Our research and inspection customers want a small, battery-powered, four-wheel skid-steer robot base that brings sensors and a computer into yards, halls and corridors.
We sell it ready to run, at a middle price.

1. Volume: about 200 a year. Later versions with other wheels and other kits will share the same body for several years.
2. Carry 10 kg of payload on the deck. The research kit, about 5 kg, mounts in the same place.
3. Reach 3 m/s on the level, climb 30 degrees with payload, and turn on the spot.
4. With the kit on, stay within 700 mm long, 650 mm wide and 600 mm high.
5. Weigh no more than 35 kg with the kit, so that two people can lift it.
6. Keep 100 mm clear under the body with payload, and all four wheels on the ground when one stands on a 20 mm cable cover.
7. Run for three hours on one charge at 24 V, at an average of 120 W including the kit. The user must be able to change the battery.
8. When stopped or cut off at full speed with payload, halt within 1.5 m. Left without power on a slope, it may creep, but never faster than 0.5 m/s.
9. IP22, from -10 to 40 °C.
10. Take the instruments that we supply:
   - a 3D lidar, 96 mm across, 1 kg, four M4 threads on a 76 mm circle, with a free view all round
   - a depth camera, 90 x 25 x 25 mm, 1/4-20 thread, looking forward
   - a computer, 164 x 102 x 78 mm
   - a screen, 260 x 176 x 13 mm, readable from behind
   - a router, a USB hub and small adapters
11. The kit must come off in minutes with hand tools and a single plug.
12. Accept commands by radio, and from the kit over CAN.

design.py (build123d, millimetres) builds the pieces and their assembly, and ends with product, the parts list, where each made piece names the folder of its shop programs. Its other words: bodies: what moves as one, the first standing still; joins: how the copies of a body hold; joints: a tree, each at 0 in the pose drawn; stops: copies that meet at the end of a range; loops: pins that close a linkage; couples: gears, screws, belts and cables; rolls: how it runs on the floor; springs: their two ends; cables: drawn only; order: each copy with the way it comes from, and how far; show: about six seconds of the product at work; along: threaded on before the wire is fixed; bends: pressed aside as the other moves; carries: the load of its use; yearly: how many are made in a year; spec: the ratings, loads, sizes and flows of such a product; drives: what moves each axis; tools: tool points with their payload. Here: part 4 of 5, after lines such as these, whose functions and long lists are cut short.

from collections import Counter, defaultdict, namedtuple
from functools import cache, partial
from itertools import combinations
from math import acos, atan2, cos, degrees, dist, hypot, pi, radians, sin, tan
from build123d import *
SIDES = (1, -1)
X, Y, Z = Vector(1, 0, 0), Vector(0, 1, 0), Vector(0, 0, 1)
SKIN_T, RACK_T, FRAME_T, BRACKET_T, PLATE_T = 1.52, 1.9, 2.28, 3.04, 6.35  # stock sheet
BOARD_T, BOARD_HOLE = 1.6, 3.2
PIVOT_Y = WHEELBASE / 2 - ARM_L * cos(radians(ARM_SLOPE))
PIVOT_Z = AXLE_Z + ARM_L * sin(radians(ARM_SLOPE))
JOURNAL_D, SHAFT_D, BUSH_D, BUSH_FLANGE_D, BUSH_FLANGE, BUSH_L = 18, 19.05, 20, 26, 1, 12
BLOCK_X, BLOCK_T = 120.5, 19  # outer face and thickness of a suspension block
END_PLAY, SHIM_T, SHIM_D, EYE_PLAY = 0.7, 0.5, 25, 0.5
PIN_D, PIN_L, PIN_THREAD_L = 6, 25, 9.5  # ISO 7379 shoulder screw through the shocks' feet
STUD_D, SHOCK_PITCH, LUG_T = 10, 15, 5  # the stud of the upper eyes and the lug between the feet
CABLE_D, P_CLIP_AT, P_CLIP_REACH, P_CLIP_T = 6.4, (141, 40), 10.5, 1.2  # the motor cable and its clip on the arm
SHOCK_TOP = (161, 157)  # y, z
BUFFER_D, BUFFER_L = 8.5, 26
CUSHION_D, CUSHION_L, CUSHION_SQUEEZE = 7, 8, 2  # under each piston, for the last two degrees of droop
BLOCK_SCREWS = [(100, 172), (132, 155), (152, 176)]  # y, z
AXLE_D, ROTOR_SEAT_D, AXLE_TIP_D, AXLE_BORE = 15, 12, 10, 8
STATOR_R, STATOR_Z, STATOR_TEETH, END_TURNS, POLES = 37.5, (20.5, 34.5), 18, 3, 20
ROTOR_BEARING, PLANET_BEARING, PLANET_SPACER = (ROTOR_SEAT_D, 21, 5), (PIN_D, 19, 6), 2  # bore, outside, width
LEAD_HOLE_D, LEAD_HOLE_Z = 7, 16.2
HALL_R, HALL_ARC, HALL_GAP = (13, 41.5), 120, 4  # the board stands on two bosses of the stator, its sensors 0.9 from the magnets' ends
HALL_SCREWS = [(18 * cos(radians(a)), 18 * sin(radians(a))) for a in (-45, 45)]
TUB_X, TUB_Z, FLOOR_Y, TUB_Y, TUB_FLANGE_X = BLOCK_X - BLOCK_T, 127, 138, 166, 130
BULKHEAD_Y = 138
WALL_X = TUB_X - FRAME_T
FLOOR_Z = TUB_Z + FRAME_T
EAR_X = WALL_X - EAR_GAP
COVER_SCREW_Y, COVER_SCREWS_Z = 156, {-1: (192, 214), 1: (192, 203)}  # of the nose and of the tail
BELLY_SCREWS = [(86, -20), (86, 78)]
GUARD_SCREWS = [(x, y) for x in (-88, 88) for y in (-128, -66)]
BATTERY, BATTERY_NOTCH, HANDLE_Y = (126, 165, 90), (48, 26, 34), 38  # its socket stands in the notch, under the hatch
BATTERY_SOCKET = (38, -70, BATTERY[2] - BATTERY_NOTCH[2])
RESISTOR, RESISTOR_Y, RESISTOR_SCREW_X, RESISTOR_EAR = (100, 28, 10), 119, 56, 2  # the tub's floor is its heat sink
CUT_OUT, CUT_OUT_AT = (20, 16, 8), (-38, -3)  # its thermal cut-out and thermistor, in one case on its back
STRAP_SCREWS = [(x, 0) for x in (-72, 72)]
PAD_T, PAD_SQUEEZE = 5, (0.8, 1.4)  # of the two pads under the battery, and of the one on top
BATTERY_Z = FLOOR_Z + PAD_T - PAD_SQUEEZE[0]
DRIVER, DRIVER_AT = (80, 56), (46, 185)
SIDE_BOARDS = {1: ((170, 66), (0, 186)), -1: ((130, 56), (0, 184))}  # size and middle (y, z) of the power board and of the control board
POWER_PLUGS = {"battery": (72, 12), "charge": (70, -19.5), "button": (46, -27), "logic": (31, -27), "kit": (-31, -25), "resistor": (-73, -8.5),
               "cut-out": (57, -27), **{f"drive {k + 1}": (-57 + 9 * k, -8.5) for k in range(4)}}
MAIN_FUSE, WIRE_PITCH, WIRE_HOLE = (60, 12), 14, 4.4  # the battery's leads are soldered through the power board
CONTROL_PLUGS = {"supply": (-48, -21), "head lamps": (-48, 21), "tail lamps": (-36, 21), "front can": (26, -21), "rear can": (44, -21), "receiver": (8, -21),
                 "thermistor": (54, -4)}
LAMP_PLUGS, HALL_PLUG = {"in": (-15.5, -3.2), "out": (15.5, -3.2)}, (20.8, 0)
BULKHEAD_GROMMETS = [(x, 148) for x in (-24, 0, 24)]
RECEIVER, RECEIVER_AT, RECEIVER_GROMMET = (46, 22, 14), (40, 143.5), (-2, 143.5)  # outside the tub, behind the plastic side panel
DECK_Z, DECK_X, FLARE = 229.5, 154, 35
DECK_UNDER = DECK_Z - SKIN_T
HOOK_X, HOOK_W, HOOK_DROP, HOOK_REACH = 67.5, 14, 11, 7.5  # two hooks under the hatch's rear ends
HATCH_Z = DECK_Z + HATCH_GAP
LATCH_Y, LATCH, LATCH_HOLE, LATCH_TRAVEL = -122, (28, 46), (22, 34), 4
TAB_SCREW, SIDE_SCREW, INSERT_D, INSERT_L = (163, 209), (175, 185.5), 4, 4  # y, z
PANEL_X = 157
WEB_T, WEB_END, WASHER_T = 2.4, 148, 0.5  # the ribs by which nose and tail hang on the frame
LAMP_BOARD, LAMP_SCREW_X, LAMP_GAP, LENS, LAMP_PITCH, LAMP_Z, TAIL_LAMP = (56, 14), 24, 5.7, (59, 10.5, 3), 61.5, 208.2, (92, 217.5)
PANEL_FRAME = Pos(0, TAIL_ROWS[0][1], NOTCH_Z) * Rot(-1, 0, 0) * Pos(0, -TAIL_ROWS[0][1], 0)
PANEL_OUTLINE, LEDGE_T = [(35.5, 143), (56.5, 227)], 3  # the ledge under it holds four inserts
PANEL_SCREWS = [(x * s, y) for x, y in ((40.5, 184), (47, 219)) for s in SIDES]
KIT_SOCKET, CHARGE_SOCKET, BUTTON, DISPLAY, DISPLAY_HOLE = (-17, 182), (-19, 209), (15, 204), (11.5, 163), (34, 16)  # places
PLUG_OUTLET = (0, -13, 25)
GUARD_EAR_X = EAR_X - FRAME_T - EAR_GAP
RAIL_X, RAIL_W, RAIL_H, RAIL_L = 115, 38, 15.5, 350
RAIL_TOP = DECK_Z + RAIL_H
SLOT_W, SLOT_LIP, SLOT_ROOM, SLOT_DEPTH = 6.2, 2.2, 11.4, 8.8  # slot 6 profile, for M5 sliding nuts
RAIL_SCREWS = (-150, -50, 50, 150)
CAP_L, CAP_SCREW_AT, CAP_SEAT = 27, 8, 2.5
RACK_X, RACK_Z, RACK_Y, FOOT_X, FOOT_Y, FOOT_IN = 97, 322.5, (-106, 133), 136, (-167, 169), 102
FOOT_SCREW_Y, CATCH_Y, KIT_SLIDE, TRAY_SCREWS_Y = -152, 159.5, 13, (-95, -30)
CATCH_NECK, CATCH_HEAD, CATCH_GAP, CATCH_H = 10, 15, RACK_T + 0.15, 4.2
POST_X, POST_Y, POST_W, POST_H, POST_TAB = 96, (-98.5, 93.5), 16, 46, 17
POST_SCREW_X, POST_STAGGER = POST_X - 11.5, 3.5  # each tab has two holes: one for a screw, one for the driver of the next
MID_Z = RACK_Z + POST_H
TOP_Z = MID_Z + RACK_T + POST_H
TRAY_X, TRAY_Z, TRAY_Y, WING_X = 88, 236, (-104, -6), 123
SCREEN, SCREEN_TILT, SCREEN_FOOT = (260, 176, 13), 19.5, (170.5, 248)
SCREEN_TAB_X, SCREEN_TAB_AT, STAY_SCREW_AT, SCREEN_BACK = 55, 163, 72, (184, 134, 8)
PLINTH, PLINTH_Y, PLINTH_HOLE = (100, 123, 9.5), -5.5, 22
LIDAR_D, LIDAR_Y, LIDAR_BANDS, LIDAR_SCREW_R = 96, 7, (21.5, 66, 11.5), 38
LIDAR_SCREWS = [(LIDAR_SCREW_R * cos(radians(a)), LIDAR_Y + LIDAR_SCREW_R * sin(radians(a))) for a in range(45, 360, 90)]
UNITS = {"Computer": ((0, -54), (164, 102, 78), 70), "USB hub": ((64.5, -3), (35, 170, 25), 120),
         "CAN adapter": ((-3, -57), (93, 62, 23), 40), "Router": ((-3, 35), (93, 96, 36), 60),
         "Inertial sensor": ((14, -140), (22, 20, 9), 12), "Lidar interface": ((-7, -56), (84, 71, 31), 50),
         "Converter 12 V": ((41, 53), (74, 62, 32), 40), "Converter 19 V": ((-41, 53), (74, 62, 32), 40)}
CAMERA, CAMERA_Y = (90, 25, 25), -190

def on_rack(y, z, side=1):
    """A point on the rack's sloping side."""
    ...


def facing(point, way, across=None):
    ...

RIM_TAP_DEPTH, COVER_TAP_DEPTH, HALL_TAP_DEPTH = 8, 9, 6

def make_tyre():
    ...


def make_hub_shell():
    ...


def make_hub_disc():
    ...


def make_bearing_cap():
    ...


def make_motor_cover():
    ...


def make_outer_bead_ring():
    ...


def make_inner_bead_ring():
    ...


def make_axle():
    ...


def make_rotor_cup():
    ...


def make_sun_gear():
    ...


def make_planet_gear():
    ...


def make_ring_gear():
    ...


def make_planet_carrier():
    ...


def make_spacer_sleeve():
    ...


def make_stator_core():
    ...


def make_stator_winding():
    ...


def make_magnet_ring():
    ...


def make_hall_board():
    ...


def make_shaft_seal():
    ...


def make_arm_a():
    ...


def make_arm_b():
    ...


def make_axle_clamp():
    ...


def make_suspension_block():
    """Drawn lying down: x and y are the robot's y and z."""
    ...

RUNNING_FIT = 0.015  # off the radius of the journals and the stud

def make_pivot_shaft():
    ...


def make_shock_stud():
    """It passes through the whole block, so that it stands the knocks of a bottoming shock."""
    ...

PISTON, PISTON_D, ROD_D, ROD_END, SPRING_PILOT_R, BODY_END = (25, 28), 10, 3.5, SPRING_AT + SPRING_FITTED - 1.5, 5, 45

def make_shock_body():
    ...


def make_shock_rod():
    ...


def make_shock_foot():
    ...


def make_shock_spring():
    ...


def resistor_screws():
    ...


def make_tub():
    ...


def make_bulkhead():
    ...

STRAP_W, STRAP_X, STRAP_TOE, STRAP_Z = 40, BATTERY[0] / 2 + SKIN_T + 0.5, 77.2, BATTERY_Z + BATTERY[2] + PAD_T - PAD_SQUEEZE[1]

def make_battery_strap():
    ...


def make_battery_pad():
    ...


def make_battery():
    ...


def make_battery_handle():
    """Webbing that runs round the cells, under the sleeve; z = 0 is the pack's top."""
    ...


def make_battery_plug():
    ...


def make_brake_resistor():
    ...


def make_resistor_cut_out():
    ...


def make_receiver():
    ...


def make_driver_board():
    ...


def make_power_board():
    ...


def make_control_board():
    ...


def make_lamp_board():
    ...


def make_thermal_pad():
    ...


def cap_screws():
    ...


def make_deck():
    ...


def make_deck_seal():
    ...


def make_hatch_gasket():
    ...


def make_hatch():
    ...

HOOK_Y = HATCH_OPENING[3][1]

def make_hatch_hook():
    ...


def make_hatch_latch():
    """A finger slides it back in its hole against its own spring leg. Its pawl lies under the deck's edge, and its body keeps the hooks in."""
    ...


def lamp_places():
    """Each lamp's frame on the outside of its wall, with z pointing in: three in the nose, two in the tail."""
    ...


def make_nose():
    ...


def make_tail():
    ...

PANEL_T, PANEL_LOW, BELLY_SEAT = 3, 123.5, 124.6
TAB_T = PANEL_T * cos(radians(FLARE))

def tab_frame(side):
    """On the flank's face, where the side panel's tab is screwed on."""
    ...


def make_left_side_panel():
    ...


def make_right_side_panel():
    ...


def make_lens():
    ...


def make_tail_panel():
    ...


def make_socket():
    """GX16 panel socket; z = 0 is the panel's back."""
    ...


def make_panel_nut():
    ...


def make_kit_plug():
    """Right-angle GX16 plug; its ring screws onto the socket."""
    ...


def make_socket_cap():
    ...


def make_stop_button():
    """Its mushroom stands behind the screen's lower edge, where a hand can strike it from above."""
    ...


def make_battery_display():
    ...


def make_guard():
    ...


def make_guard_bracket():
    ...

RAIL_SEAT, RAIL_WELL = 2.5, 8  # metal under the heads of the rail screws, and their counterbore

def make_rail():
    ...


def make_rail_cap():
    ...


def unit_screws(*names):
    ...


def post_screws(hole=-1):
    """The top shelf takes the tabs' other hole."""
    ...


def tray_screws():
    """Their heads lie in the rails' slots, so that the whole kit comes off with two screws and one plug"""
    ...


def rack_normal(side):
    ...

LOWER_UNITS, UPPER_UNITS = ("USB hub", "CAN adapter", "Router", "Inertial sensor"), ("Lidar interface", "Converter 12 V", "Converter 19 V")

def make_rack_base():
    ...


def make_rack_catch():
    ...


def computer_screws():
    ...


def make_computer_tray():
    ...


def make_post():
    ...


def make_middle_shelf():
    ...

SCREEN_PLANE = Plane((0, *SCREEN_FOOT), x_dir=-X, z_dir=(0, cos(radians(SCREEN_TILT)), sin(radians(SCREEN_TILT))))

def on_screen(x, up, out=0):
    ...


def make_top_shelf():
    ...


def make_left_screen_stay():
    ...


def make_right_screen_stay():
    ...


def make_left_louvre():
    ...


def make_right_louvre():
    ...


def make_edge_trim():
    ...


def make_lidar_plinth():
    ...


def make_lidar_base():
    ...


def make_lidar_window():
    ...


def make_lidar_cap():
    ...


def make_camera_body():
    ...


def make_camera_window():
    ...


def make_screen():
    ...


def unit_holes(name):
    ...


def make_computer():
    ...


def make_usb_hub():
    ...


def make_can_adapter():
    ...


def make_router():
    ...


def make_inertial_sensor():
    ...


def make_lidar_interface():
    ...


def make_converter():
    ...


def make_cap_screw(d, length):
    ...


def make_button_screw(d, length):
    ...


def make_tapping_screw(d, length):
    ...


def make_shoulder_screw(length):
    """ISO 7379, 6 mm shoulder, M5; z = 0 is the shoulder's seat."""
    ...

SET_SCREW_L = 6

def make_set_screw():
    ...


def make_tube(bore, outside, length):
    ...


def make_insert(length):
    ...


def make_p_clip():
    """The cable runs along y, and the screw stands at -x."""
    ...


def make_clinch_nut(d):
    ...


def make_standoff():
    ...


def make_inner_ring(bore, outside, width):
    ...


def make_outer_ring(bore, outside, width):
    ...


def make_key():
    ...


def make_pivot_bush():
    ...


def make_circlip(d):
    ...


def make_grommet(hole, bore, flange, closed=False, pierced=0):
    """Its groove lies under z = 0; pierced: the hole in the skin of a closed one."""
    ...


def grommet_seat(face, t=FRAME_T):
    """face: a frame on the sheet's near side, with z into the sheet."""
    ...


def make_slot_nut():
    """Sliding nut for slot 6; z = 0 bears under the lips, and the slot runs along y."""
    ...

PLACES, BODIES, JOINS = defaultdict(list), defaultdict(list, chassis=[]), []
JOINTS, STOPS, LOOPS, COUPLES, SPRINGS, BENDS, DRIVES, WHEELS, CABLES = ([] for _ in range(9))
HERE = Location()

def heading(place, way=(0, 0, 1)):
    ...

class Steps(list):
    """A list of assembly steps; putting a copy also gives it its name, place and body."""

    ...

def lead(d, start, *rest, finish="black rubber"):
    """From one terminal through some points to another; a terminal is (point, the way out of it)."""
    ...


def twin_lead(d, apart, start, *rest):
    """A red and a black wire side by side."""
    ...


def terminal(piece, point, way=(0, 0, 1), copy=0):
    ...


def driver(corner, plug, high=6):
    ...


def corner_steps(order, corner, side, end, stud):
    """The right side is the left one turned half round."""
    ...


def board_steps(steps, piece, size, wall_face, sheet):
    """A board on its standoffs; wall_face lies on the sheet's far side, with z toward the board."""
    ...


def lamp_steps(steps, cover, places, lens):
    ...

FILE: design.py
def base_steps():
    order, studs, bulkheads = Steps(), {}, {}
    tub = order.put("Tub", HERE)
    order.put("Clinch nut M4", [Pos(side * x, y, FLOOR_Z) for side in SIDES for x, y in BELLY_SCREWS], travel=10, join=(tub, "press"))
    order.put("Clinch nut M4", [facing((*p, TUB_Z), -Z) for p in STRAP_SCREWS + resistor_screws()], travel=10, join=(tub, "press"))
    order.put("Clinch nut M5", [Pos(*p, FLOOR_Z) for p in GUARD_SCREWS], travel=10, join=(tub, "press"))
    order.put("Clinch nut M4", [facing((side * RAIL_X, y, DECK_UNDER - FRAME_T), -Z) for side in SIDES for y in RAIL_SCREWS], travel=10, join=(tub, "press"))
    order.put("Clinch nut M5", [facing((side * WALL_X, end * y, z), -X * side) for side in SIDES for end in SIDES for y, z in BLOCK_SCREWS[:2]], travel=10,
              join=(tub, "press"))
    for side, piece in ((1, "Power board"), (-1, "Control board")):
        size, middle = SIDE_BOARDS[side]
        board_steps(order, piece, size, facing((side * TUB_X, *middle), -X * side, -Y * side), tub)
    order.put("Brake resistor", Pos(0, RESISTOR_Y, FLOOR_Z))  # on thermal paste, where the floor is masked from the coat
    order.put("Resistor cut-out", Pos(0, RESISTOR_Y, FLOOR_Z + RESISTOR[2]) * Pos(*CUT_OUT_AT))
    order.together()
    order.put("Strap screw, thread lock", [Pos(*p, FLOOR_Z + RESISTOR_EAR) for p in resistor_screws()])
    order.put("Grommet", grommet_seat(facing((-WALL_X, *RECEIVER_GROMMET), -X)), join=(tub, "snap"))
    order.put("Receiver", facing((-TUB_X, *RECEIVER_AT), -X, Y), join=(tub, "glue"))  # on foam tape
    for end in (-1, 1):
        turn, steps = Rot(0, 0, 90 - 90 * end), Steps()
        bulkhead = bulkheads[end] = steps.put("Bulkhead", turn)
        if end > 0:  # in front, these two nuts are in the guard bracket's ears
            steps.put("Clinch nut M5", [facing((side * (EAR_X - FRAME_T), *BLOCK_SCREWS[2]), -X * side) for side in SIDES], travel=10, join=(bulkhead, "press"))
        steps.put("Clinch nut M4", [turn * facing((side * (EAR_X - FRAME_T), COVER_SCREW_Y, z), -X * side) for side in SIDES for z in COVER_SCREWS_Z[end]],
                  travel=10, join=(bulkhead, "press"))
        for side in SIDES:
            board_steps(steps, "Driver board", DRIVER, turn * facing((side * DRIVER_AT[0], BULKHEAD_Y, DRIVER_AT[1]), -Y, X), bulkhead)
        order.mount(bulkhead, steps, [0, end, 0], 50)
        order.put("Pivot shaft", facing((0, end * PIVOT_Y, PIVOT_Z), X), travel=280)
        for side in SIDES:
            steps = Steps()
            block = steps.put("Suspension block", facing((side * (BLOCK_X - BLOCK_T / 2), 0, 0), X * end, Y * end))
            # Retaining compound keeps the stud from turning; its head and circlip locate it
            studs[side, end] = steps.put("Shock stud", facing((0, end * SHOCK_TOP[0], SHOCK_TOP[1]), X * side), [-side, 0, 0], 60, join=(block, "glue"))
            order.mount(block, steps, [side, 0, 0], 60)
            order.put("Block screw, thread lock", [facing((side * BLOCK_X, end * y, z), X * side) for y, z in BLOCK_SCREWS[:3 if end > 0 else 2]], travel=35)
            order.put("Set screw, thread lock", facing((side * (BLOCK_X - BLOCK_T / 2), end * PIVOT_Y, PIVOT_Z - JOURNAL_D / 2 + RUNNING_FIT - SET_SCREW_L), -Z))
    for corner, side, end in (("front left", 1, -1), ("front right", -1, -1), ("rear left", 1, 1), ("rear right", -1, 1)):
        corner_steps(order, corner, side, end, studs[side, end])

    steps = Steps()
    nose = steps.put("Nose", HERE)
    lamp_steps(steps, nose, lamp_places()[0], "Head lens")
    order.mount("nose", steps, [0, -1, 0], 120)
    steps = Steps()
    tail = steps.put("Tail", HERE)
    lamp_steps(steps, tail, lamp_places()[1], "Tail lens")
    steps.put("Insert", [facing((side * (PANEL_X - PANEL_T - 0.25), *SIDE_SCREW), X * side) for side in SIDES], travel=12, join=(tail, "press"))
    steps.put("Short insert", [PANEL_FRAME * Pos(*p) for p in PANEL_SCREWS], travel=40, join=(tail, "press"))
    panel_steps, flip = Steps(), Rot(180, 0, 0)
    panel = panel_steps.put("Tail panel", PANEL_FRAME)
    for piece, p in (("Expansion socket", KIT_SOCKET), ("Charge socket", CHARGE_SOCKET)):
        panel_steps.put(piece, PANEL_FRAME * Pos(*p), heading(PANEL_FRAME, (0, 0, -1)))
        panel_steps.put("Panel nut", PANEL_FRAME * Pos(*p, SKIN_T))
    panel_steps.put("Socket cap", PANEL_FRAME * Pos(*CHARGE_SOCKET))
    panel_steps.put("Stop button", PANEL_FRAME * Pos(*BUTTON, SKIN_T), travel=40)
    panel_steps.put("Panel nut", PANEL_FRAME * Pos(*BUTTON) * flip, travel=40)
    panel_steps.put("Battery display", PANEL_FRAME * Pos(*DISPLAY, SKIN_T), join=(panel, "snap"))
    steps.mount("tail panel", panel_steps, heading(PANEL_FRAME), 60)
    steps.put("Panel screw, nylon patch", [PANEL_FRAME * Pos(*p, SKIN_T) for p in PANEL_SCREWS], travel=40)
    order.mount("tail", steps, [0, 1, 0], 70)
    seats = [facing((side * (TUB_X + WEB_T + 0.04), end * COVER_SCREW_Y, z), X * side) for side in SIDES for end in SIDES for z in COVER_SCREWS_Z[end]]
    order.put("Wave washer", seats, travel=10)
    order.put("Shell screw, nylon patch", [seat * Pos(Z=WASHER_T) for seat in seats], travel=15)
    # The rear grommets are slit, so that they close round the leads after the plugs have passed; the head lamps' lead brings its own
    for end, bulkhead in bulkheads.items():
        for x, z in BULKHEAD_GROMMETS:
            order.put("Grommet" if end > 0 else "Blanking plug" if x else "Lamp grommet", grommet_seat(facing((x, end * (BULKHEAD_Y - FRAME_T), z), Y * end)),
                      [0, -end, 0], 12, join=(bulkhead, "snap"))

    steps = Steps()
    bracket = steps.put("Guard bracket", HERE)
    steps.put("Guard", HERE, [0, -1, -1], join=(bracket, "weld"))  # MAG fillets on both faces of both cheeks, before the coat
    steps.put("Clinch nut M5", [facing((side * (GUARD_EAR_X - BRACKET_T), -BLOCK_SCREWS[2][0], BLOCK_SCREWS[2][1]), -X * side) for side in SIDES], travel=10,
              join=(bracket, "press"))
    order.mount("guard", steps, [0, 0, -1], 90)
    order.put("Block screw, thread lock", [facing((side * BLOCK_X, -BLOCK_SCREWS[2][0], BLOCK_SCREWS[2][1]), X * side) for side in SIDES], travel=35)
    order.put("Guard screw, thread lock", [facing((*p, TUB_Z - BRACKET_T), -Z) for p in GUARD_SCREWS])

    steps = Steps()
    deck = steps.put("Deck", HERE)
    steps.put("Clinch nut M3", [facing((*p, DECK_UNDER), -Z) for p in cap_screws()], travel=10, join=(deck, "press"))
    tabs = [tab_frame(side) for side in SIDES]
    steps.put("Clinch nut M3", [at * Pos(Z=-SKIN_T) * Rot(180, 0, 0) for at in tabs], travel=10, join=(deck, "press"))
    steps.put("Deck seal", HERE, [0, 0, -1], 40, join=(deck, "glue"))
    order.mount("deck", steps, [0, 0, 1], 120)
    order.put("Rail", [Pos(side * RAIL_X, 0, DECK_Z) for side in SIDES])
    order.put("Rail screw, thread lock", [Pos(side * RAIL_X, y, DECK_Z + RAIL_SEAT) for side in SIDES for y in RAIL_SCREWS])
    for side, piece, tab in zip(SIDES, ("Left side panel", "Right side panel"), tabs):
        order.put(piece, HERE, [side, 0, 0], 120)
        order.put("Belly screw, nylon patch", [facing((side * x, y, BELLY_SEAT), -Z) for x, y in BELLY_SCREWS])
        order.put("Panel screw, nylon patch", tab * Pos(Z=TAB_T))
        order.put("Side screw, nylon patch", facing((side * PANEL_X, *SIDE_SCREW), X * side))

    order.put("Battery pad", [Pos(0, y, FLOOR_Z) for y in (-55, 55)], travel=110, join=(tub, "glue"))
    steps = Steps()
    battery = steps.put("Battery", Pos(Z=BATTERY_Z))
    steps.put("Battery handle", [Pos(0, end * HANDLE_Y, BATTERY_Z + BATTERY[2]) for end in SIDES], join=(battery, "glue"))  # taped under the sleeve
    steps.together()
    # The end pads stick to the battery alone and bear on the pivot shafts, so the battery lifts out with them
    steps.put("Battery pad", [facing((0, end * BATTERY[1] / 2, BATTERY_Z + 4 + STRAP_W / 2), Y * end, X) for end in SIDES], join=(battery, "glue"))
    order.mount("battery", steps, path=[[0, 0, 22], [0, -5, 0], [0, 0, 90]])
    steps = Steps()
    strap = steps.put("Battery strap", HERE)
    steps.put("Battery pad", Pos(Z=STRAP_Z - PAD_T), [0, 0, -1], 100, join=(strap, "glue"))
    order.mount("battery strap", steps, [0, 0, 1], 110)
    order.put("Strap screw, thread lock", [Pos(*p, FLOOR_Z + SKIN_T) for p in STRAP_SCREWS], travel=110)
    order.put("Battery plug", Pos(Z=BATTERY_Z) * Pos(*BATTERY_SOCKET), travel=50, join=(battery, "press"))
    steps = Steps()
    hatch = steps.put("Hatch", HERE)
    steps.put("Hatch hook", [Pos(X=side * HOOK_X) for side in SIDES], [0, 0, -1], join=(hatch, "weld"))  # two spot welds each, before the coat
    steps.put("Hatch gasket", HERE, [0, 0, -1], join=(hatch, "glue"))
    order.mount("hatch", steps, turn={"at": [0, HOOK_Y + HOOK_REACH, DECK_UNDER], "axis": [-1, 0, 0], "angle": 6}, path=[[0, -11, 0], [0, 0, 25]])
    # The latch snaps into the hatch, and its pawl springs out under the deck
    latch = order.put("Hatch latch", Pos(0, LATCH_Y, HATCH_Z + SKIN_T), join=(hatch, "snap"))
    JOINS.append([latch, deck, "snap"])
    return order


def unit_steps(steps, names, z):
    for name in names:
        steps.put(name, Pos(*UNITS[name][0], z + RACK_T), travel=45)
        steps.put("Unit screw, nylon patch", [facing((*p, z), -Z) for p in unit_screws(name)], travel=12)

def rack_steps(order):
    for side in SIDES:
        for y in (FOOT_SCREW_Y, CATCH_Y):
            order.put("Slot nut", Pos(side * RAIL_X, y, RAIL_TOP - SLOT_LIP), [0, y / abs(y), 0], RAIL_L / 2 - abs(y) + 15)
        order.put("Rack catch", Pos(side * RAIL_X, CATCH_Y, RAIL_TOP))
        order.put("Catch screw, thread lock", Pos(side * RAIL_X, CATCH_Y, RAIL_TOP + CATCH_H))
        for end in SIDES:
            order.put("Rail cap", Pos(side * RAIL_X, end * RAIL_L / 2, DECK_Z) * Rot(0, 0, 90 - 90 * end), [0, end, 0.2])
    order.put("Panel screw, nylon patch", [Pos(*p, DECK_Z + CAP_SEAT) for p in cap_screws()], travel=15)
    steps = Steps()
    base = steps.put("Rack base", HERE)
    for hand in ("Left", "Right"):
        steps.put(f"{hand} screen stay", HERE, [0, 1, 0], 40, join=(base, "weld"))  # TIG lap weld, before the coat
    unit_steps(steps, LOWER_UNITS, RACK_Z - RACK_T)
    steps.put("Camera body", Pos(0, CAMERA_Y, RACK_Z))
    steps.put("Camera window", Pos(0, CAMERA_Y, RACK_Z))
    steps.together()
    steps.put("Camera screw, nylon patch", facing((0, CAMERA_Y, RACK_Z - RACK_T), -Z), travel=15)

    def posts(z, *nuts):
        """nuts: (hole, 1 in the lower tab or -1 in the upper)."""
        for place in [Pos(side * POST_X, y, z) * Rot(0, 0, 90 - 90 * side) for side in SIDES for y in POST_Y]:
            parts = Steps()
            post = parts.put("Post", place)
            for hole, way in nuts:
                parts.put("Clinch nut M3", place * facing((POST_SCREW_X - POST_X, hole * POST_STAGGER, POST_H / 2 - way * (POST_H / 2 - RACK_T)), Z * way), travel=8,
                          join=(post, "press"))
            steps.mount(post, parts, [0, 0, 1], 50)
    posts(RACK_Z, (-1, 1), (-1, -1))
    steps.put("Rack screw, thread lock", [facing((*p, RACK_Z - RACK_T), -Z) for p in post_screws()], travel=14)
    shelf = Steps()
    shelf.put("Middle shelf", HERE)
    unit_steps(shelf, UPPER_UNITS, MID_Z)
    steps.mount("middle shelf", shelf, [0, 0, 1], 30)
    posts(MID_Z + RACK_T, (1, -1))
    for end in SIDES:  # in through the posts' open sides
        steps.put("Shelf screw, thread lock", [Pos(x, y, MID_Z + 2 * RACK_T) for x, y in post_screws() if y * end > 0], path=[[0, 0, 14], [0, 30 * end, 0]])
    for side, hand in zip(SIDES, ("Left", "Right")):
        normal = rack_normal(side)
        steps.put(f"{hand} louvre", HERE, list(normal), join=(base, "glue"))
        top, foot = (on_rack(y, z, side) - normal * RACK_T / 2 for y, z in ((RACK_Y[0], RACK_Z), (FOOT_Y[0], RAIL_TOP)))
        inward = (foot - top).cross(normal).normalized() * -side
        steps.put("Edge trim", facing(top + (foot - top) * 0.485, foot - top, inward), list(-inward), join=(base, "glue"))
    tray = Steps()
    pan = tray.put("Computer tray", HERE)
    tray.put("Clinch nut M3", [Pos(*p, RAIL_TOP + RACK_T + SKIN_T) for p in tray_screws()], travel=10, join=(pan, "press"))
    tray.put("Computer", Pos(*UNITS["Computer"][0], TRAY_Z))
    tray.put("Unit screw, nylon patch", [facing((*p, TRAY_Z - SKIN_T), -Z) for p in computer_screws()], travel=12)
    steps.mount("computer", tray, [0, -1, 0], 210)
    steps.put("Rack screw, thread lock", [facing((*p, RAIL_TOP), -Z) for p in tray_screws()], travel=14)

    top, z = Steps(), TOP_Z + RACK_T
    shelf = top.put("Top shelf", HERE)
    top.put("Grommet", grommet_seat(Pos(0, LIDAR_Y, TOP_Z), RACK_T), join=(shelf, "snap"))
    top.put("Lidar plinth", Pos(Z=z))
    z += PLINTH[2]
    for k, piece in enumerate(("Lidar base", "Lidar window", "Lidar cap")):
        top.put(piece, Pos(0, LIDAR_Y, z + sum(LIDAR_BANDS[:k])))
        if k:
            top.together()
    top.put("Lidar screw, thread lock", [facing((*p, TOP_Z), -Z) for p in LIDAR_SCREWS])
    top.put("Screen", SCREEN_PLANE.location)
    top.put("Unit screw, nylon patch", [facing(on_screen(side * SCREEN_TAB_X, SCREEN_TAB_AT, -RACK_T), -SCREEN_PLANE.z_dir) for side in SIDES], travel=12)
    steps.mount("top shelf", top, list(SCREEN_PLANE.z_dir + Z * 0.4), 260)
    steps.put("Rack screw, thread lock", [Pos(*p, TOP_Z + RACK_T) for p in post_screws(1)], travel=14)
    steps.put("Unit screw, nylon patch", [facing(on_screen(side * (SCREEN[0] / 2 + RACK_T), STAY_SCREW_AT, SCREEN[2] / 2), X * side) for side in SIDES])
    order.mount("kit", steps, path=[[0, KIT_SLIDE, 0], [0, 0, 90]])
    order.put("Foot screw, thread lock", [Pos(side * RAIL_X, FOOT_SCREW_Y, RAIL_TOP + RACK_T) for side in SIDES])
    order.put("Kit plug", PANEL_FRAME * Pos(*KIT_SOCKET), travel=20)
    return order


def base_harness():
    def power(plug, high=6):
        return terminal("Power board", (*POWER_PLUGS[plug], BOARD_T + high))

    def control(plug):
        return terminal("Control board", (*CONTROL_PLUGS[plug], BOARD_T + 6))

    def lamp(copy, plug):
        return terminal("Lamp board", (*LAMP_PLUGS[plug], -5.5), (0, 0, -1), copy)

    def grommet(k, shift=0, end=1):
        x, z = BULKHEAD_GROMMETS[k]
        return [(x + shift, end * y, z + dz) for y, dz in ((BULKHEAD_Y - 14, 3), (BULKHEAD_Y - 5, 0.3), (BULKHEAD_Y + 3, 0.3), (BULKHEAD_Y + 16, 5))]
    u, v = POWER_PLUGS["battery"]
    for s, between, finish in ((1, [(58, -69, 220)], "red rubber"), (-1, [(52, -79, 222), (73, -79, 200)], "black rubber")):
        lead(4.6, terminal("Battery plug", (3.6 * s, 0, 17)), *between, terminal("Power board", (u, v + s * WIRE_PITCH / 2, BOARD_T)), finish=finish)
    routes = {"rear left": [(72, 68, 184), (71, 88, 196)], "rear right": [(70, 54, 192), (71, 84, 213), (54, 99, 213), (5, 103, 210)],
              "front right": [(72, 40, 196), (81, 33, 216), (89, 16, 222.5), (89, 4, 222.5), (89, -54, 222.5), (89, -66, 222.5), (76, -94, 218),
                              (50, -103, 214), (5, -104, 210)],
              "front left": [(73, 29, 194), (81, 23, 211), (83, 4, 215), (83, -50, 217), (84, -84, 214), (66, -98, 210), (32, -100, 207)]}
    for k, (corner, route) in enumerate(routes.items(), 1):
        twin_lead(2.4, (0, 0, 5), power(f"drive {k}", 10), *route, driver(corner, "supply", 10))
    twin_lead(2.4, (0, 0, 4), power("resistor", 10), (73, 84, 172), (70, 108, 162), (66, 112, 143), terminal("Brake resistor", (RESISTOR[0] / 2, -8, 6), X))
    lead(2, power("cut-out"), (80, -52, 149), (87, -42, 137), (90, -20, 134), (90, 40, 135), (79, 72, 149), (66, 92, 160), (40, 111, 152), (0, 116, 145),
         terminal("Resistor cut-out", (CUT_OUT[0] / 2, 0, 4), X))
    lead(2, control("thermistor"), (-75, 62, 178), (-70, 94, 163), (-63, 112, 148), terminal("Resistor cut-out", (-CUT_OUT[0] / 2, 0, 4), -X))
    lead(3, power("logic"), (76, -44, 158), (72, -80, 160), (52, -97, 162), (-52, -97, 162), (-71, -78, 163), (-75, -58, 163), control("supply"))
    lead(3.5, power("kit", 10), (73, 44, 158), (70, 82, 158), (40, 104, 162), (-12, 112, 156), *grommet(0, 2.2), (-17, 164, 170),
         terminal("Expansion socket", (2, -4, -10), -Y))
    twin_lead(2.4, (0, 0, 2.5), power("charge", 10), (74, -64, 152), (84, -40, 143), (86, 30, 143), (77, 68, 153), (68, 92, 165), (38, 110, 160), *grommet(2, -1.8),
              (0, 174, 166), (-13, 192, 174), terminal("Charge socket", (0, -4, -10), -Y))
    lead(2.4, power("button"), (80, -40, 151), (91, -22, 147), (91, 34, 147), (80, 70, 160), (66, 92, 171), (34, 108, 165), *grommet(2, 1.8),
         terminal("Stop button", (4, -1.4, -25), -Y))
    lead(2.4, terminal("Stop button", (-4, -1.4, -25), -Y), (9, 170, 175), terminal("Battery display", (-3, -2, -13), -Z))
    lead(2, terminal("Receiver", (-RECEIVER[0] / 2, 0, 7), -X), (-111, 5, 143.5), *((x, *RECEIVER_GROMMET) for x in (-105, -95)), (-82, 4, 154), control("receiver"))

    lead(2.4, control("front can"), (-79, 27, 153), (-84, 14, 140), (-84, -24, 140), (-72, -84, 157), (-58, -108, 161), driver("front right", "can in"))
    lead(2.4, driver("front right", "can out"), (-58, -110, 167), (16, -110, 167), driver("front left", "can in"))
    lead(2.4, control("rear can"), (-75, 56, 163), (-68, 88, 166), (-45, 101, 168), (48, 108, 170), driver("rear left", "can in"))
    lead(2.4, driver("rear left", "can out"), (58, 110, 166), (-16, 110, 166), driver("rear right", "can in"))
    lead(2.4, driver("rear right", "can out"), (-22, 114, 157), *grommet(0, -1.8), (-22, 164, 170), terminal("Expansion socket", (-2, -4, -10), -Y))

    twin_lead(1.2, (1.3, 0, 0), control("head lamps"), (-75, -60, 203), (-66, -92, 185), (-12, -108, 162), *grommet(1, end=-1), (-60, -186, 188), lamp(0, "in"))
    for k in range(2):
        twin_lead(1.2, (1.3, 0, 1.3), lamp(k, "out"), ((k - 0.5) * LAMP_PITCH, -198, LAMP_Z + 3), lamp(k + 1, "in"))
    for side, copy, plug in ((1, 3, "out"), (-1, 4, "in")):
        twin_lead(1.2, (1.3, 0, 0), control("tail lamps"), (-79, -32, 212 + side), (-86, -18, 219 + 2 * side), (-86, 26, 219 + 2 * side), (-72, 84, 190 + side),
                  (-12, 108, 163 + side), *grommet(1, 1.4 * side), (side * 62, 178, 182), (side * 76, 198, 208), lamp(copy, plug))


def kit_harness():
    def port(name, face, along=0, high=11):
        width, length, _ = UNITS[name][1]
        return terminal(name, (face.X * width / 2 + abs(face.Y) * along, face.Y * length / 2 + abs(face.X) * along, high), face)
    plug = terminal("Kit plug", PLUG_OUTLET, -Y)
    lead(5, plug, (-17, 153, 228), (-18, 128, 255), (-30, 112, 312), (-34, 112, 362), port("Converter 19 V", Y, 5, 14))
    lead(3, port("Converter 19 V", Y, 25), (0, 98, 382), port("Converter 12 V", Y, -25))
    lead(3, plug, (-21, 153, 227), (-22, 130, 246), (-62, 50, 285), (-66, 6, 321), (-64, -25, 334), port("CAN adapter", -X, 20))
    lead(3, port("Converter 19 V", -Y, -22), (-66, 8, 372), (-72, 8, 321), (-70, 18, 290), port("Computer", Y, -65, 40))
    lead(3, port("Converter 12 V", -Y, -20), port("Lidar interface", Y, 28))
    lead(3, port("Converter 12 V", Y, 22), (64, 108, 366), (66, 100, 340), port("USB hub", Y, 2))
    lead(3, port("Converter 12 V", Y, 8), (42, 108, 366), (32, 100, 342), port("Router", Y, 30, 14))
    lead(3, port("Converter 12 V", Y, -8, 14), (on_screen(33, 150), -SCREEN_PLANE.z_dir))
    lead(4, terminal("Lidar base", (0, 0, 0), -Z), (0, 6, TOP_Z - 6), port("Lidar interface", Y, 7, 18))
    lead(3, port("Lidar interface", -X, 15), (-64, -30, 372), (-66, -8, 352), port("Router", -X, -28, 22))
    lead(3, port("Router", -X, -12, 14), (-62, 12, 324), (-56, 20, 290), port("Computer", Y, -45, 35))
    lead(3, port("USB hub", Y, -10), (48, 108, 328), (42, 106, 300), (40, 40, 284), port("Computer", Y, 40, 50))
    lead(4, (on_screen(10, 40, -SCREEN_BACK[2]), -SCREEN_PLANE.z_dir), (10, 80, 275), port("Computer", Y, 10, 40))
    lead(2.4, port("CAN adapter", Y, 39), port("USB hub", -X, -14))
    lead(2.4, port("Inertial sensor", Y, 0, 3), (40, -108, 325), port("USB hub", -Y, -10, 4))
    lead(2.4, terminal("Camera body", (30, CAMERA[1] / 2, 6), Y), (42, -150, 324.5), (60, -110, 324.5), port("USB hub", -Y, 0, 4))


ORDER = rack_steps(base_steps())
base_harness()
kit_harness()


def copies(piece, shape):
    return [Compound(shape.wrapped.Moved(place.wrapped)) for place in PLACES[piece]]


if __name__ == "__main__":
    assembly = Compound(children=[
        *copies("Tub", make_tub()),  # Tub
        *copies("Bulkhead", make_bulkhead()),  # Bulkhead
        *copies("Battery strap", make_battery_strap()),  # Battery strap
        *copies("Battery pad", make_battery_pad()),  # Battery pad
        *copies("Suspension block", make_suspension_block()),  # Suspension block
        *copies("Pivot shaft", make_pivot_shaft()),  # Pivot shaft
        *copies("Shock stud", make_shock_stud()),  # Shock stud
        *copies("Arm A", make_arm_a()),  # Arm A
        *copies("Arm B", make_arm_b()),  # Arm B
        *copies("Axle clamp", make_axle_clamp()),  # Axle clamp
        *copies("Shock spring", make_shock_spring()),  # Shock spring
        *copies("Axle", make_axle()),  # Axle
        *copies("Rotor cup", make_rotor_cup()),  # Rotor cup
        *copies("Sun gear", make_sun_gear()),  # Sun gear
        *copies("Planet gear", make_planet_gear()),  # Planet gear
        *copies("Ring gear", make_ring_gear()),  # Ring gear
        *copies("Planet carrier", make_planet_carrier()),  # Planet carrier
        *copies("Spacer sleeve", make_spacer_sleeve()),  # Spacer sleeve
        *copies("Hub shell", make_hub_shell()),  # Hub shell
        *copies("Hub disc", make_hub_disc()),  # Hub disc
        *copies("Bearing cap", make_bearing_cap()),  # Bearing cap
        *copies("Motor cover", make_motor_cover()),  # Motor cover
        *copies("Outer bead ring", make_outer_bead_ring()),  # Outer bead ring
        *copies("Inner bead ring", make_inner_bead_ring()),  # Inner bead ring
        *copies("Tyre", make_tyre()),  # Tyre
        *copies("Hall board", make_hall_board()),  # Hall board
        *copies("Driver board", make_driver_board()),  # Driver board
        *copies("Power board", make_power_board()),  # Power board
        *copies("Control board", make_control_board()),  # Control board
        *copies("Lamp board", make_lamp_board()),  # Lamp board
        *copies("Deck", make_deck()),  # Deck
        *copies("Deck seal", make_deck_seal()),  # Deck seal
        *copies("Hatch", make_hatch()),  # Hatch
        *copies("Hatch hook", make_hatch_hook()),  # Hatch hook
        *copies("Hatch gasket", make_hatch_gasket()),  # Hatch gasket
        *copies("Nose", make_nose()),  # Nose
        *copies("Tail", make_tail()),  # Tail
        *copies("Left side panel", make_left_side_panel()),  # Left side panel
        *copies("Right side panel", make_right_side_panel()),  # Right side panel
        *copies("Rail cap", make_rail_cap()),  # Rail cap
        *copies("Left louvre", make_left_louvre()),  # Left louvre
        *copies("Right louvre", make_right_louvre()),  # Right louvre
        *copies("Head lens", make_lens()),  # Head lens
        *copies("Tail lens", make_lens()),  # Tail lens
        *copies("Tail panel", make_tail_panel()),  # Tail panel
        *copies("Guard", make_guard()),  # Guard
        *copies("Guard bracket", make_guard_bracket()),  # Guard bracket
        *copies("Rail", make_rail()),  # Rail
        *copies("Rack base", make_rack_base()),  # Rack base
        *copies("Rack catch", make_rack_catch()),  # Rack catch
        *copies("Computer tray", make_computer_tray()),  # Computer tray
        *copies("Post", make_post()),  # Post
        *copies("Middle shelf", make_middle_shelf()),  # Middle shelf
        *copies("Top shelf", make_top_shelf()),  # Top shelf
        *copies("Left screen stay", make_left_screen_stay()),  # Left screen stay
        *copies("Right screen stay", make_right_screen_stay()),  # Right screen stay
        *copies("Edge trim", make_edge_trim()),  # Edge trim
        *copies("Lidar plinth", make_lidar_plinth()),  # Lidar plinth
        *copies("Stator core", make_stator_core()),  # Stator core
        *copies("Stator winding", make_stator_winding()),  # Stator winding
        *copies("Magnet ring", make_magnet_ring()),  # Magnet ring
        *copies("Shaft seal", make_shaft_seal()),  # Shaft seal
        *copies("Rotor bearing inner", make_inner_ring(*ROTOR_BEARING)),  # Rotor bearing inner
        *copies("Rotor bearing outer", make_outer_ring(*ROTOR_BEARING)),  # Rotor bearing outer
        *copies("Planet bearing inner", make_inner_ring(*PLANET_BEARING)),  # Planet bearing inner
        *copies("Planet bearing outer", make_outer_ring(*PLANET_BEARING)),  # Planet bearing outer
        *copies("Planet spacer", make_tube(PIN_D + 0.1, 9, PLANET_SPACER)),  # Planet spacer
        *copies("Inner bearing inner", make_inner_ring(15, 32, 9)),  # Inner bearing inner
        *copies("Inner bearing outer", make_outer_ring(15, 32, 9)),  # Inner bearing outer
        *copies("Outer bearing inner", make_inner_ring(10, 26, 8)),  # Outer bearing inner
        *copies("Outer bearing outer", make_outer_ring(10, 26, 8)),  # Outer bearing outer
        *copies("Stator key", make_key()),  # Stator key
        *copies("Planet pin", make_shoulder_screw(PLANET_BEARING[2] + PLANET_SPACER)),  # Planet pin
        *copies("Shock pin", make_shoulder_screw(PIN_L)),  # Shock pin
        *copies("Shock body", make_shock_body()),  # Shock body
        *copies("Shock rod", make_shock_rod()),  # Shock rod
        *copies("Rebound cushion", make_tube(ROD_D + 0.1, CUSHION_D, CUSHION_L)),  # Rebound cushion
        *copies("Shock foot", make_shock_foot()),  # Shock foot
        *copies("Shock buffer", make_tube(ROD_D, BUFFER_D, BUFFER_L)),  # Shock buffer
        *copies("Pivot bush", make_pivot_bush()),  # Pivot bush
        *copies("Pivot shim", make_tube(JOURNAL_D + 0.1, SHIM_D, SHIM_T)),  # Pivot shim
        *copies("Pivot circlip", make_circlip(JOURNAL_D)),  # Pivot circlip
        *copies("Stator circlip", make_circlip(AXLE_D)),  # Stator circlip
        *copies("Stud circlip", make_circlip(STUD_D)),  # Stud circlip
        *copies("Grommet", make_grommet(16, 12, 20)),  # Grommet
        *copies("Blanking plug", make_grommet(16, 12, 20, closed=True)),  # Blanking plug
        *copies("Lamp grommet", make_grommet(16, 12, 20, closed=True, pierced=3)),  # Lamp grommet
        *copies("Motor grommet", make_grommet(20, 15, 24, closed=True, pierced=CABLE_D)),  # Motor grommet
        *copies("Cable clip", make_p_clip()),  # Cable clip
        *copies("Lead sleeve", make_tube(LEAD_HOLE_D - 1, LEAD_HOLE_D, 6)),  # Lead sleeve
        *copies("Cable bung", make_tube(CABLE_D, AXLE_BORE, 10)),  # Cable bung
        *copies("Battery", make_battery()),  # Battery
        *copies("Battery handle", make_battery_handle()),  # Battery handle
        *copies("Battery plug", make_battery_plug()),  # Battery plug
        *copies("Brake resistor", make_brake_resistor()),  # Brake resistor
        *copies("Resistor cut-out", make_resistor_cut_out()),  # Resistor cut-out
        *copies("Receiver", make_receiver()),  # Receiver
        *copies("Thermal pad", make_thermal_pad()),  # Thermal pad
        *copies("Hatch latch", make_hatch_latch()),  # Hatch latch
        *copies("Expansion socket", make_socket()),  # Expansion socket
        *copies("Charge socket", make_socket()),  # Charge socket
        *copies("Kit plug", make_kit_plug()),  # Kit plug
        *copies("Socket cap", make_socket_cap()),  # Socket cap
        *copies("Stop button", make_stop_button()),  # Stop button
        *copies("Panel nut", make_panel_nut()),  # Panel nut
        *copies("Battery display", make_battery_display()),  # Battery display
        *copies("Slot nut", make_slot_nut()),  # Slot nut
        *copies("Computer", make_computer()),  # Computer
        *copies("USB hub", make_usb_hub()),  # USB hub
        *copies("CAN adapter", make_can_adapter()),  # CAN adapter
        *copies("Router", make_router()),  # Router
        *copies("Inertial sensor", make_inertial_sensor()),  # Inertial sensor
        *copies("Lidar interface", make_lidar_interface()),  # Lidar interface
        *copies("Converter 12 V", make_converter()),  # Converter 12 V
        *copies("Converter 19 V", make_converter()),  # Converter 19 V
        *copies("Lidar base", make_lidar_base()),  # Lidar base
        *copies("Lidar window", make_lidar_window()),  # Lidar window
        *copies("Lidar cap", make_lidar_cap()),  # Lidar cap
        *copies("Camera body", make_camera_body()),  # Camera body
        *copies("Camera window", make_camera_window()),  # Camera window
        *copies("Camera screw, nylon patch", make_button_screw(6.35, 8)),  # Camera screw, nylon patch
        *copies("Screen", make_screen()),  # Screen
        *copies("Cover screw, thread lock", make_cap_screw(3, 10)),  # Cover screw, thread lock
        *copies("Block screw, thread lock", make_button_screw(5, 30)),  # Block screw, thread lock
        *copies("Rail screw, thread lock", make_cap_screw(4, 10)),  # Rail screw, thread lock
        *copies("Outer rim screw, thread lock", make_button_screw(3, 12)),  # Outer rim screw, thread lock
        *copies("Inner rim screw, thread lock", make_button_screw(3, 8)),  # Inner rim screw, thread lock
        *copies("Clamp screw, thread lock", make_button_screw(4, 22)),  # Clamp screw, thread lock
        *copies("Clip screw, thread lock", make_button_screw(4, 8)),  # Clip screw, thread lock
        *copies("Hub screw, thread lock", make_button_screw(4, 8)),  # Hub screw, thread lock
        *copies("Board screw, thread lock", make_button_screw(3, 6)),  # Board screw, thread lock
        *copies("Shell screw, nylon patch", make_button_screw(4, 10)),  # Shell screw, nylon patch
        *copies("Guard screw, thread lock", make_button_screw(5, 8)),  # Guard screw, thread lock
        *copies("Belly screw, nylon patch", make_button_screw(4, 8)),  # Belly screw, nylon patch
        *copies("Strap screw, thread lock", make_button_screw(4, 6)),  # Strap screw, thread lock
        *copies("Panel screw, nylon patch", make_button_screw(3, 6)),  # Panel screw, nylon patch
        *copies("Unit screw, nylon patch", make_button_screw(3, 6)),  # Unit screw, nylon patch
        *copies("Rack screw, thread lock", make_button_screw(3, 6)),  # Rack screw, thread lock
        *copies("Shelf screw, thread lock", make_button_screw(3, 8)),  # Shelf screw, thread lock
        *copies("Foot screw, thread lock", make_button_screw(5, 8)),  # Foot screw, thread lock
        *copies("Catch screw, thread lock", make_button_screw(5, 12)),  # Catch screw, thread lock
        *copies("Lidar screw, thread lock", make_button_screw(4, 16)),  # Lidar screw, thread lock
        *copies("Lamp screw", make_tapping_screw(2.9, 8)),  # Lamp screw
        *copies("Side screw, nylon patch", make_button_screw(3, 8)),  # Side screw, nylon patch
        *copies("Set screw, thread lock", make_set_screw()),  # Set screw, thread lock
        *copies("Wave washer", make_tube(4.3, 9, WASHER_T)),  # Wave washer
        *copies("Insert", make_insert(INSERT_L)),  # Insert
        *copies("Short insert", make_insert(LEDGE_T)),  # Short insert
        *copies("Standoff", make_standoff()),  # Standoff
        *copies("Clinch nut M3", make_clinch_nut(3)),  # Clinch nut M3
        *copies("Clinch nut M4", make_clinch_nut(4)),  # Clinch nut M4
        *copies("Clinch nut M5", make_clinch_nut(5)),  # Clinch nut M5
    ])


def made(folder, material, finish, **more):
    return {"folder": folder, "material": material, "finish": finish, **more}


def bought(name, material, finish, grams, threads=None, **more):
    return {"bought": name, "material": material, "finish": finish, "grams": grams, **({"threads": threads} if threads else {}), **more}


def thread(male, d, pitch, start, end):
    return {"male": male, "d": d, "pitch": pitch, "from": list(start), "to": list(end)}


def unit_threads(name):
    return [thread(False, 3, 0.5, (x, y, 0), (x, y, 6)) for x, y in unit_holes(name)]


SHEET, BILLET, PLATE = "aluminium 5052-H32", "aluminium 6061-T6", "structural steel S355"
WHITE, BLACK, GRAPHITE, GREY, RED, PLASTIC = "#f2f2f2 paint", "#1a1a1a paint", "#333333 paint", "#4a4a4a paint", "#d02a2a paint", "#1c1c1c plastic"
MOTOR = "frameless brushless outrunner motor 81 x 14, 24 V 250 W in, 1.35 N m, up to 1540 rpm, read by Hall sensors"
PACK = "LiFePO4 battery 24 V 15 Ah, 40 A, with protection board, thermistor, XT60 socket and two handles"
SHOCK = "oil shock absorber for coil-over spring, with rebound cushion, 97 between eyes, stroke 14"
DUMP = "aluminium-housed brake resistor 1 ohm, 100 W on a heat sink, 100 x 28 x 10, with 100 C manual-reset cut-out and 10k thermistor"
LIDAR = "16-beam lidar scanner 12 V 11 W"
DEPTH_CAMERA = "USB depth camera 90 x 25 x 25, 5 V 3 W"
PIN_THREAD = [thread(True, 5, 0.8, (0, 0, 0), (0, 0, -PIN_THREAD_L))]
SCREEN_THREADS = [t for s in SIDES for t in (thread(False, 3, 0.5, (s * SCREEN_TAB_X, SCREEN_TAB_AT, 0), (s * SCREEN_TAB_X, SCREEN_TAB_AT, 6)),
                                             thread(False, 3, 0.5, (s * SCREEN[0] / 2, STAY_SCREW_AT, SCREEN[2] / 2),
                                                    (s * (SCREEN[0] / 2 - 6), STAY_SCREW_AT, SCREEN[2] / 2)))]

product = {
    "name": "Four-wheel skid-steer mobile robot with research kit",
    "yearly": 200,
    "pieces": {
        "Tub": made("tub", SHEET, BLACK),
        "Bulkhead": made("bulkhead", SHEET, BLACK),
        "Battery strap": made("battery_strap", SHEET, "aluminium"),
        "Battery pad": made("battery_pad", "foam", "black foam"),
        "Suspension block": made("suspension_block", BILLET, BLACK),
        "Pivot shaft": made("pivot_shaft", "alloy steel 42CrMo4", "zinc steel"),
        "Shock stud": made("shock_stud", "alloy steel 42CrMo4", "zinc steel"),
        "Arm A": made("arm_a", BILLET, GRAPHITE),
        "Arm B": made("arm_b", BILLET, GRAPHITE),
        "Axle clamp": made("axle_clamp", "mild steel S235", "blackened steel"),
        "Shock spring": made("shock_spring", "spring steel", RED),
        "Axle": made("axle", "alloy steel 42CrMo4", "zinc steel"),
        "Rotor cup": made("rotor_cup", "steel C45", "zinc steel"),
        "Sun gear": made("sun_gear", "alloy steel 42CrMo4", "steel"),
        "Planet gear": made("planet_gear", "alloy steel 42CrMo4", "steel"),
        "Ring gear": made("ring_gear", "steel C45", "steel"),
        "Planet carrier": made("planet_carrier", "aluminium 7075-T6", "aluminium"),
        "Spacer sleeve": made("spacer_sleeve", "free-cutting steel 11SMnPb30", "steel"),
        "Hub shell": made("hub_shell", BILLET, RED),
        "Hub disc": made("hub_disc", BILLET, RED),
        "Bearing cap": made("bearing_cap", BILLET, GREY),
        "Motor cover": made("motor_cover", BILLET, GREY),
        "Outer bead ring": made("outer_bead_ring", BILLET, GREY),
        "Inner bead ring": made("inner_bead_ring", BILLET, GREY),
        "Tyre": made("tyre", "rubber NR", "#2b2b2b rubber"),
        "Hall board": made("hall_board", "FR4", "green plastic"),
        "Driver board": made("driver_board", "FR4", "green plastic"),
        "Power board": made("power_board", "FR4", "green plastic"),
        "Control board": made("control_board", "FR4", "green plastic"),
        "Lamp board": made("lamp_board", "FR4", "green plastic"),
        "Deck": made("deck", SHEET, WHITE),
        "Deck seal": made("deck_seal", "foam", "black foam"),
        "Hatch": made("hatch", SHEET, WHITE),
        "Hatch hook": made("hatch_hook", SHEET, WHITE),
        "Hatch gasket": made("hatch_gasket", "foam", "black foam"),
        "Nose": made("nose", "ASA", PLASTIC),
        "Tail": made("tail", "ASA", PLASTIC),
        "Left side panel": made("left_side_panel", "ASA", PLASTIC),
        "Right side panel": made("right_side_panel", "ASA", PLASTIC),
        "Rail cap": made("rail_cap", "ASA", PLASTIC),
        "Left louvre": made("left_louvre", "PA12", PLASTIC),
        "Right louvre": made("right_louvre", "PA12", PLASTIC),
        "Head lens": made("lens", "acrylic", "white plastic"),
        "Tail lens": made("lens", "acrylic", "#a01818 plastic"),
        "Tail panel": made("tail_panel", SHEET, GREY),
        "Guard": made("guard", PLATE, GRAPHITE),
        "Guard bracket": made("guard_bracket", PLATE, GRAPHITE),
        "Rail": made("rail", "aluminium 6063-T6", "aluminium"),
        "Rack base": made("rack_base", SHEET, WHITE),
        "Rack catch": made("rack_catch", "free-cutting steel 11SMnPb30", "zinc steel"),
        "Computer tray": made("computer_tray", SHEET, "aluminium"),
        "Post": made("post", PLATE, "zinc steel"),
        "Middle shelf": made("middle_shelf", SHEET, "aluminium"),
        "Top shelf": made("top_shelf", SHEET, "aluminium"),
        "Left screen stay": made("left_screen_stay", SHEET, WHITE),
        "Right screen stay": made("right_screen_stay", SHEET, WHITE),
        "Edge trim": made("edge_trim", "PVC", "black plastic"),
        "Lidar plinth": made("lidar_plinth", BILLET, "aluminium"),

        "Stator core": bought(MOTOR, "electrical steel", "steel", 280,
                              [thread(False, 3, 0.5, (*p, STATOR_Z[0] - HALL_GAP), (*p, STATOR_Z[0] - HALL_GAP + HALL_TAP_DEPTH)) for p in HALL_SCREWS]),
        "Stator winding": bought(MOTOR, "copper", "copper", 135),
        "Magnet ring": bought(MOTOR, "neodymium", "nickel", 78),
        "Shaft seal": bought("shaft seal 15 x 26 x 7, type AS, NBR", "rubber NBR", "black rubber", 5.5),
        "Rotor bearing inner": {"bought": "BEARING 6801"},
        "Rotor bearing outer": {"bought": "BEARING 6801"},
        "Planet bearing inner": {"bought": "BEARING 626"},
        "Planet bearing outer": {"bought": "BEARING 626"},
        "Planet spacer": bought("spacer washer 6.1 x 9 x 2", "steel", "zinc steel", 0.54),
        "Inner bearing inner": {"bought": "BEARING 6002"},
        "Inner bearing outer": {"bought": "BEARING 6002"},
        "Outer bearing inner": {"bought": "BEARING 6000"},
        "Outer bearing outer": {"bought": "BEARING 6000"},
        "Stator key": bought("parallel key A 4 x 4 x 10, DIN 6885", "steel C45", "steel", 1.2),
        "Planet pin": bought("shoulder screw 6 x 8, M5, ISO 7379, 12.9, thread lock", "alloy steel 12.9", "blackened steel", 5.6, PIN_THREAD),
        "Shock pin": bought("shoulder screw 6 x 25, M5, ISO 7379, 12.9, thread lock", "alloy steel 12.9", "blackened steel", 9.5, PIN_THREAD),
        "Shock body": bought(SHOCK, "aluminium", "chrome", 16),
        "Shock rod": bought(SHOCK, "stainless steel", "chrome", 4, [thread(True, 3, 0.5, (0, 0, ROD_END), (0, 0, ROD_END + 6))]),
        "Rebound cushion": bought(SHOCK, "rubber, polyurethane", "black rubber", 0.3),
        "Shock foot": bought("shock rod end with spring seat, M3, 6 mm eye, thread lock", "aluminium", "chrome", 4,
                             [thread(False, 3, 0.5, (0, 0, ROD_END), (0, 0, ROD_END + 8))]),
        "Shock buffer": bought("polyurethane rubber bump stop 8.5 x 3.5 x 26, 95 Shore A", "rubber, polyurethane", "black rubber", 1.5),
        "Pivot bush": bought("flanged composite plain bush 18 x 20 x 12, flange 26, steel backed with PTFE", "steel", "zinc steel", 6.5),
        "Pivot shim": bought("shim ring 18 x 25 x 0.5, DIN 988", "stainless steel", "stainless steel", 0.9),
        "Pivot circlip": bought("shaft circlip DIN 471 18 x 1.2, groove 17 x 1.3", "spring steel", "blackened steel", 1.1, flexible=True),
        "Stator circlip": bought("shaft circlip DIN 471 15 x 1, groove 14.3 x 1.1", "spring steel", "blackened steel", 0.7, flexible=True),
        "Stud circlip": bought("shaft circlip DIN 471 10 x 1, groove 9.6 x 1.1", "spring steel", "blackened steel", 0.4, flexible=True),
        "Grommet": bought("slit rubber grommet for a 16 mm hole, 16 x 12, 2 mm panel", "rubber EPDM", "black rubber", 1.2),
        "Blanking plug": bought("closed rubber grommet for a 16 mm hole, 16 x 12, 2 mm panel", "rubber EPDM", "black rubber", 1.3),
        "Lamp grommet": bought("closed rubber grommet for a 16 mm hole, 16 x 12, 2 mm panel, skin pierced", "rubber EPDM", "black rubber", 1.3),
        "Motor grommet": bought("closed rubber grommet for a 20 mm hole, 20 x 15, 2 mm panel, skin pierced", "rubber EPDM", "black rubber", 2),
        "Cable clip": bought("nylon P-clip 6.4 mm, 10 wide, M4, black", "PA6", "black plastic", 0.6, flexible=True),
        "Lead sleeve": bought("silicone sleeve 7 x 6 x 6", "silicone", "black rubber", 0.1),
        "Cable bung": bought("silicone sleeve 8 x 6.4 x 10", "silicone", "black rubber", 0.2),
        "Battery": bought(PACK, "lithium cells in shrink sleeve", "blue plastic", 3390),
        "Battery handle": bought(PACK, "webbing", "black fabric", 5),
        "Battery plug": bought("XT60 cable plug, 60 A", "PA6", "yellow plastic", 4),
        "Brake resistor": bought(DUMP, "aluminium", "aluminium", 75),
        "Resistor cut-out": bought(DUMP, "PPS", "black plastic", 5),
        "Receiver": bought("radio receiver 2.4 GHz, S.BUS, 5 V", "ABS", "black plastic", 15),
        "Thermal pad": bought("thermal gap pad 4 mm, 3 W/mK, self-adhesive", "silicone", "grey rubber", 16),
        "Hatch latch": bought("flush slide latch 28 x 46, snap-in, push to close, with moulded spring", "PC-ABS", "black plastic", 8),
        "Expansion socket": bought("GX aviation connector, 16 mm panel socket, 4 pins, female contacts, 125 V, 5 A", "zinc alloy, nickel plated", "nickel", 12,
                                   [thread(True, 16, 1, (0, 0, 0), (0, 0, 11.5))]),
        "Charge socket": bought("round connector, 16 mm panel socket, 2 pins, female contacts, 125 V, 10 A", "zinc alloy, nickel plated", "nickel", 12,
                                [thread(True, 16, 1, (0, 0, 0), (0, 0, 11.5))]),
        "Kit plug": bought("GX aviation connector, 16 mm right-angle cable plug, 4 pins, 5 A", "zinc alloy, nickel plated", "nickel", 22,
                           [thread(False, 16, 1, (0, 0, 5), (0, 0, 11.5))]),
        "Socket cap": bought("screw-on dust cap for a 16 mm panel socket", "zinc alloy, nickel plated", "nickel", 7,
                             [thread(False, 16, 1, (0, 0, 5), (0, 0, 11.5))]),
        "Stop button": bought("red mushroom emergency-stop button 16 mm, head 29, latching, twist to release, 24 V 3 A", "PA6", "#d02a2a plastic", 20,
                               [thread(True, 16, 1, (0, 0, 0), (0, 0, -15))]),
        "Panel nut": bought("panel nut M16 x 1", "brass, nickel plated", "nickel", 1.4, [thread(False, 16, 1, (0, 0, 0), (0, 0, 2))]),
        "Battery display": bought("snap-in panel voltmeter 5 to 30 V", "ABS", "black plastic", 10),
        "Slot nut": bought("sliding nut M5 x 17 for a 6.2 mm rail slot", "mild steel", "zinc steel", 6, [thread(False, 5, 0.8, (0, 0, 0.9), (0, 0, -5))]),
        "Computer": bought("embedded computer 19 V 40 W", "aluminium", "#1c1c1c paint", 1150, unit_threads("Computer")),
        "USB hub": bought("powered USB 3 hub 12 V 3 W", "ABS", "#262626 plastic", 140, unit_threads("USB hub")),
        "CAN adapter": bought("USB to CAN adapter 5 V 1 W", "ABS", "#e6e6e6 plastic", 80, unit_threads("CAN adapter")),
        "Router": bought("wireless router 12 V 6 W", "ABS", "#1c1c1c plastic", 190, unit_threads("Router")),
        "Inertial sensor": bought("USB inertial sensor 5 V 0.3 W", "ABS", "#1c1c1c plastic", 8, unit_threads("Inertial sensor")),
        "Lidar interface": bought("lidar interface box 12 V", "ABS", "#262626 plastic", 110, unit_threads("Lidar interface")),
        "Converter 12 V": bought("potted DC converter 24 V to 12 V 60 W", "aluminium", "aluminium", 240, unit_threads("Converter 12 V")),
        "Converter 19 V": bought("potted DC converter 24 V to 19 V 60 W", "aluminium", "aluminium", 240, unit_threads("Converter 19 V")),
        "Lidar base": bought(LIDAR, "aluminium", "aluminium", 380, [thread(False, 4, 0.7, (x, y - LIDAR_Y, 0), (x, y - LIDAR_Y, 8)) for x, y in LIDAR_SCREWS]),
        "Lidar window": bought(LIDAR, "PC", "#141414 plastic", 520),
        "Lidar cap": bought(LIDAR, "aluminium", "aluminium", 100),
        "Camera body": bought(DEPTH_CAMERA, "aluminium", "aluminium", 66, [thread(False, 6.35, 1.27, (0, 0, 0), (0, 0, 8))]),
        "Camera window": bought(DEPTH_CAMERA, "glass", "#2a2a2a plastic", 6),
        "Camera screw, nylon patch": bought("button head screw 1/4-20 x 5/16", "stainless steel", "stainless steel", 4,
                                            [thread(True, 6.35, 1.27, (0, 0, 0), (0, 0, -8))]),
        "Screen": bought("HDMI screen 11.6 inch, 12 V 8 W", "aluminium", "#1e1e1e paint", 620, SCREEN_THREADS),
        # The robot shakes: screws in metal take a medium thread lock, and those near plastics a nylon patch
        "Cover screw, thread lock": {"bought": "ISO4762 M3x10", "finish": "stainless steel"},
        "Block screw, thread lock": {"bought": "ISO7380 M5x30", "finish": "stainless steel"},
        "Rail screw, thread lock": {"bought": "ISO4762 M4x10", "finish": "stainless steel"},
        "Outer rim screw, thread lock": {"bought": "ISO7380 M3x12", "finish": "stainless steel"},
        "Inner rim screw, thread lock": {"bought": "ISO7380 M3x8", "finish": "stainless steel"},
        "Clamp screw, thread lock": {"bought": "ISO7380 M4x22", "finish": "stainless steel"},
        "Clip screw, thread lock": {"bought": "ISO7380 M4x8", "finish": "stainless steel"},
        "Hub screw, thread lock": {"bought": "ISO7380 M4x8", "finish": "stainless steel"},
        "Board screw, thread lock": {"bought": "ISO7380 M3x6", "finish": "stainless steel"},
        "Shell screw, nylon patch": {"bought": "ISO7380 M4x10", "finish": "stainless steel"},
        "Guard screw, thread lock": {"bought": "ISO7380 M5x8", "finish": "stainless steel"},
        "Belly screw, nylon patch": {"bought": "ISO7380 M4x8", "finish": "stainless steel"},
        "Strap screw, thread lock": {"bought": "ISO7380 M4x6", "finish": "stainless steel"},
        "Panel screw, nylon patch": {"bought": "ISO7380 M3x6", "finish": "stainless steel"},
        "Unit screw, nylon patch": {"bought": "ISO7380 M3x6", "finish": "stainless steel"},
        "Rack screw, thread lock": {"bought": "ISO7380 M3x6", "finish": "stainless steel"},
        "Shelf screw, thread lock": {"bought": "ISO7380 M3x8", "finish": "stainless steel"},
        "Foot screw, thread lock": {"bought": "ISO7380 M5x8", "finish": "stainless steel"},
        "Catch screw, thread lock": {"bought": "ISO7380 M5x12", "finish": "stainless steel"},
        "Lidar screw, thread lock": {"bought": "ISO7380 M4x16", "finish": "stainless steel"},
        "Lamp screw": {"bought": "TAPPING 2.9x8"},
        "Side screw, nylon patch": {"bought": "ISO7380 M3x8", "finish": "stainless steel"},
        "Set screw, thread lock": {"bought": "ISO4026 M5x6"},
        "Wave washer": {"bought": "DIN137 M4", "finish": "stainless steel"},
        "Insert": {"bought": "INSERT M3x4"},
        "Short insert": {"bought": "INSERT M3x3"},
        "Standoff": {"bought": "STANDOFF M3x6"},
        "Clinch nut M3": {"bought": "CLINCH M3"},
        "Clinch nut M4": {"bought": "CLINCH M4"},
        "Clinch nut M5": {"bought": "CLINCH M5"},
    },
    "bodies": BODIES,
    "joins": JOINS,
    "joints": JOINTS,
    "stops": STOPS,
    "loops": LOOPS,
    "couples": COUPLES,
    "springs": SPRINGS,
    "bends": BENDS,
    "drives": DRIVES,
    "rolls": {"along": [0, -1, 0], "wheels": WHEELS},
    "tools": [{"on": "Rail-1", "at": [RAIL_X, 0, RAIL_TOP], "payload_kg": 10}],
    "carries": [{"on": ["Rail-1", "Rail-2"], "newtons": 100}],
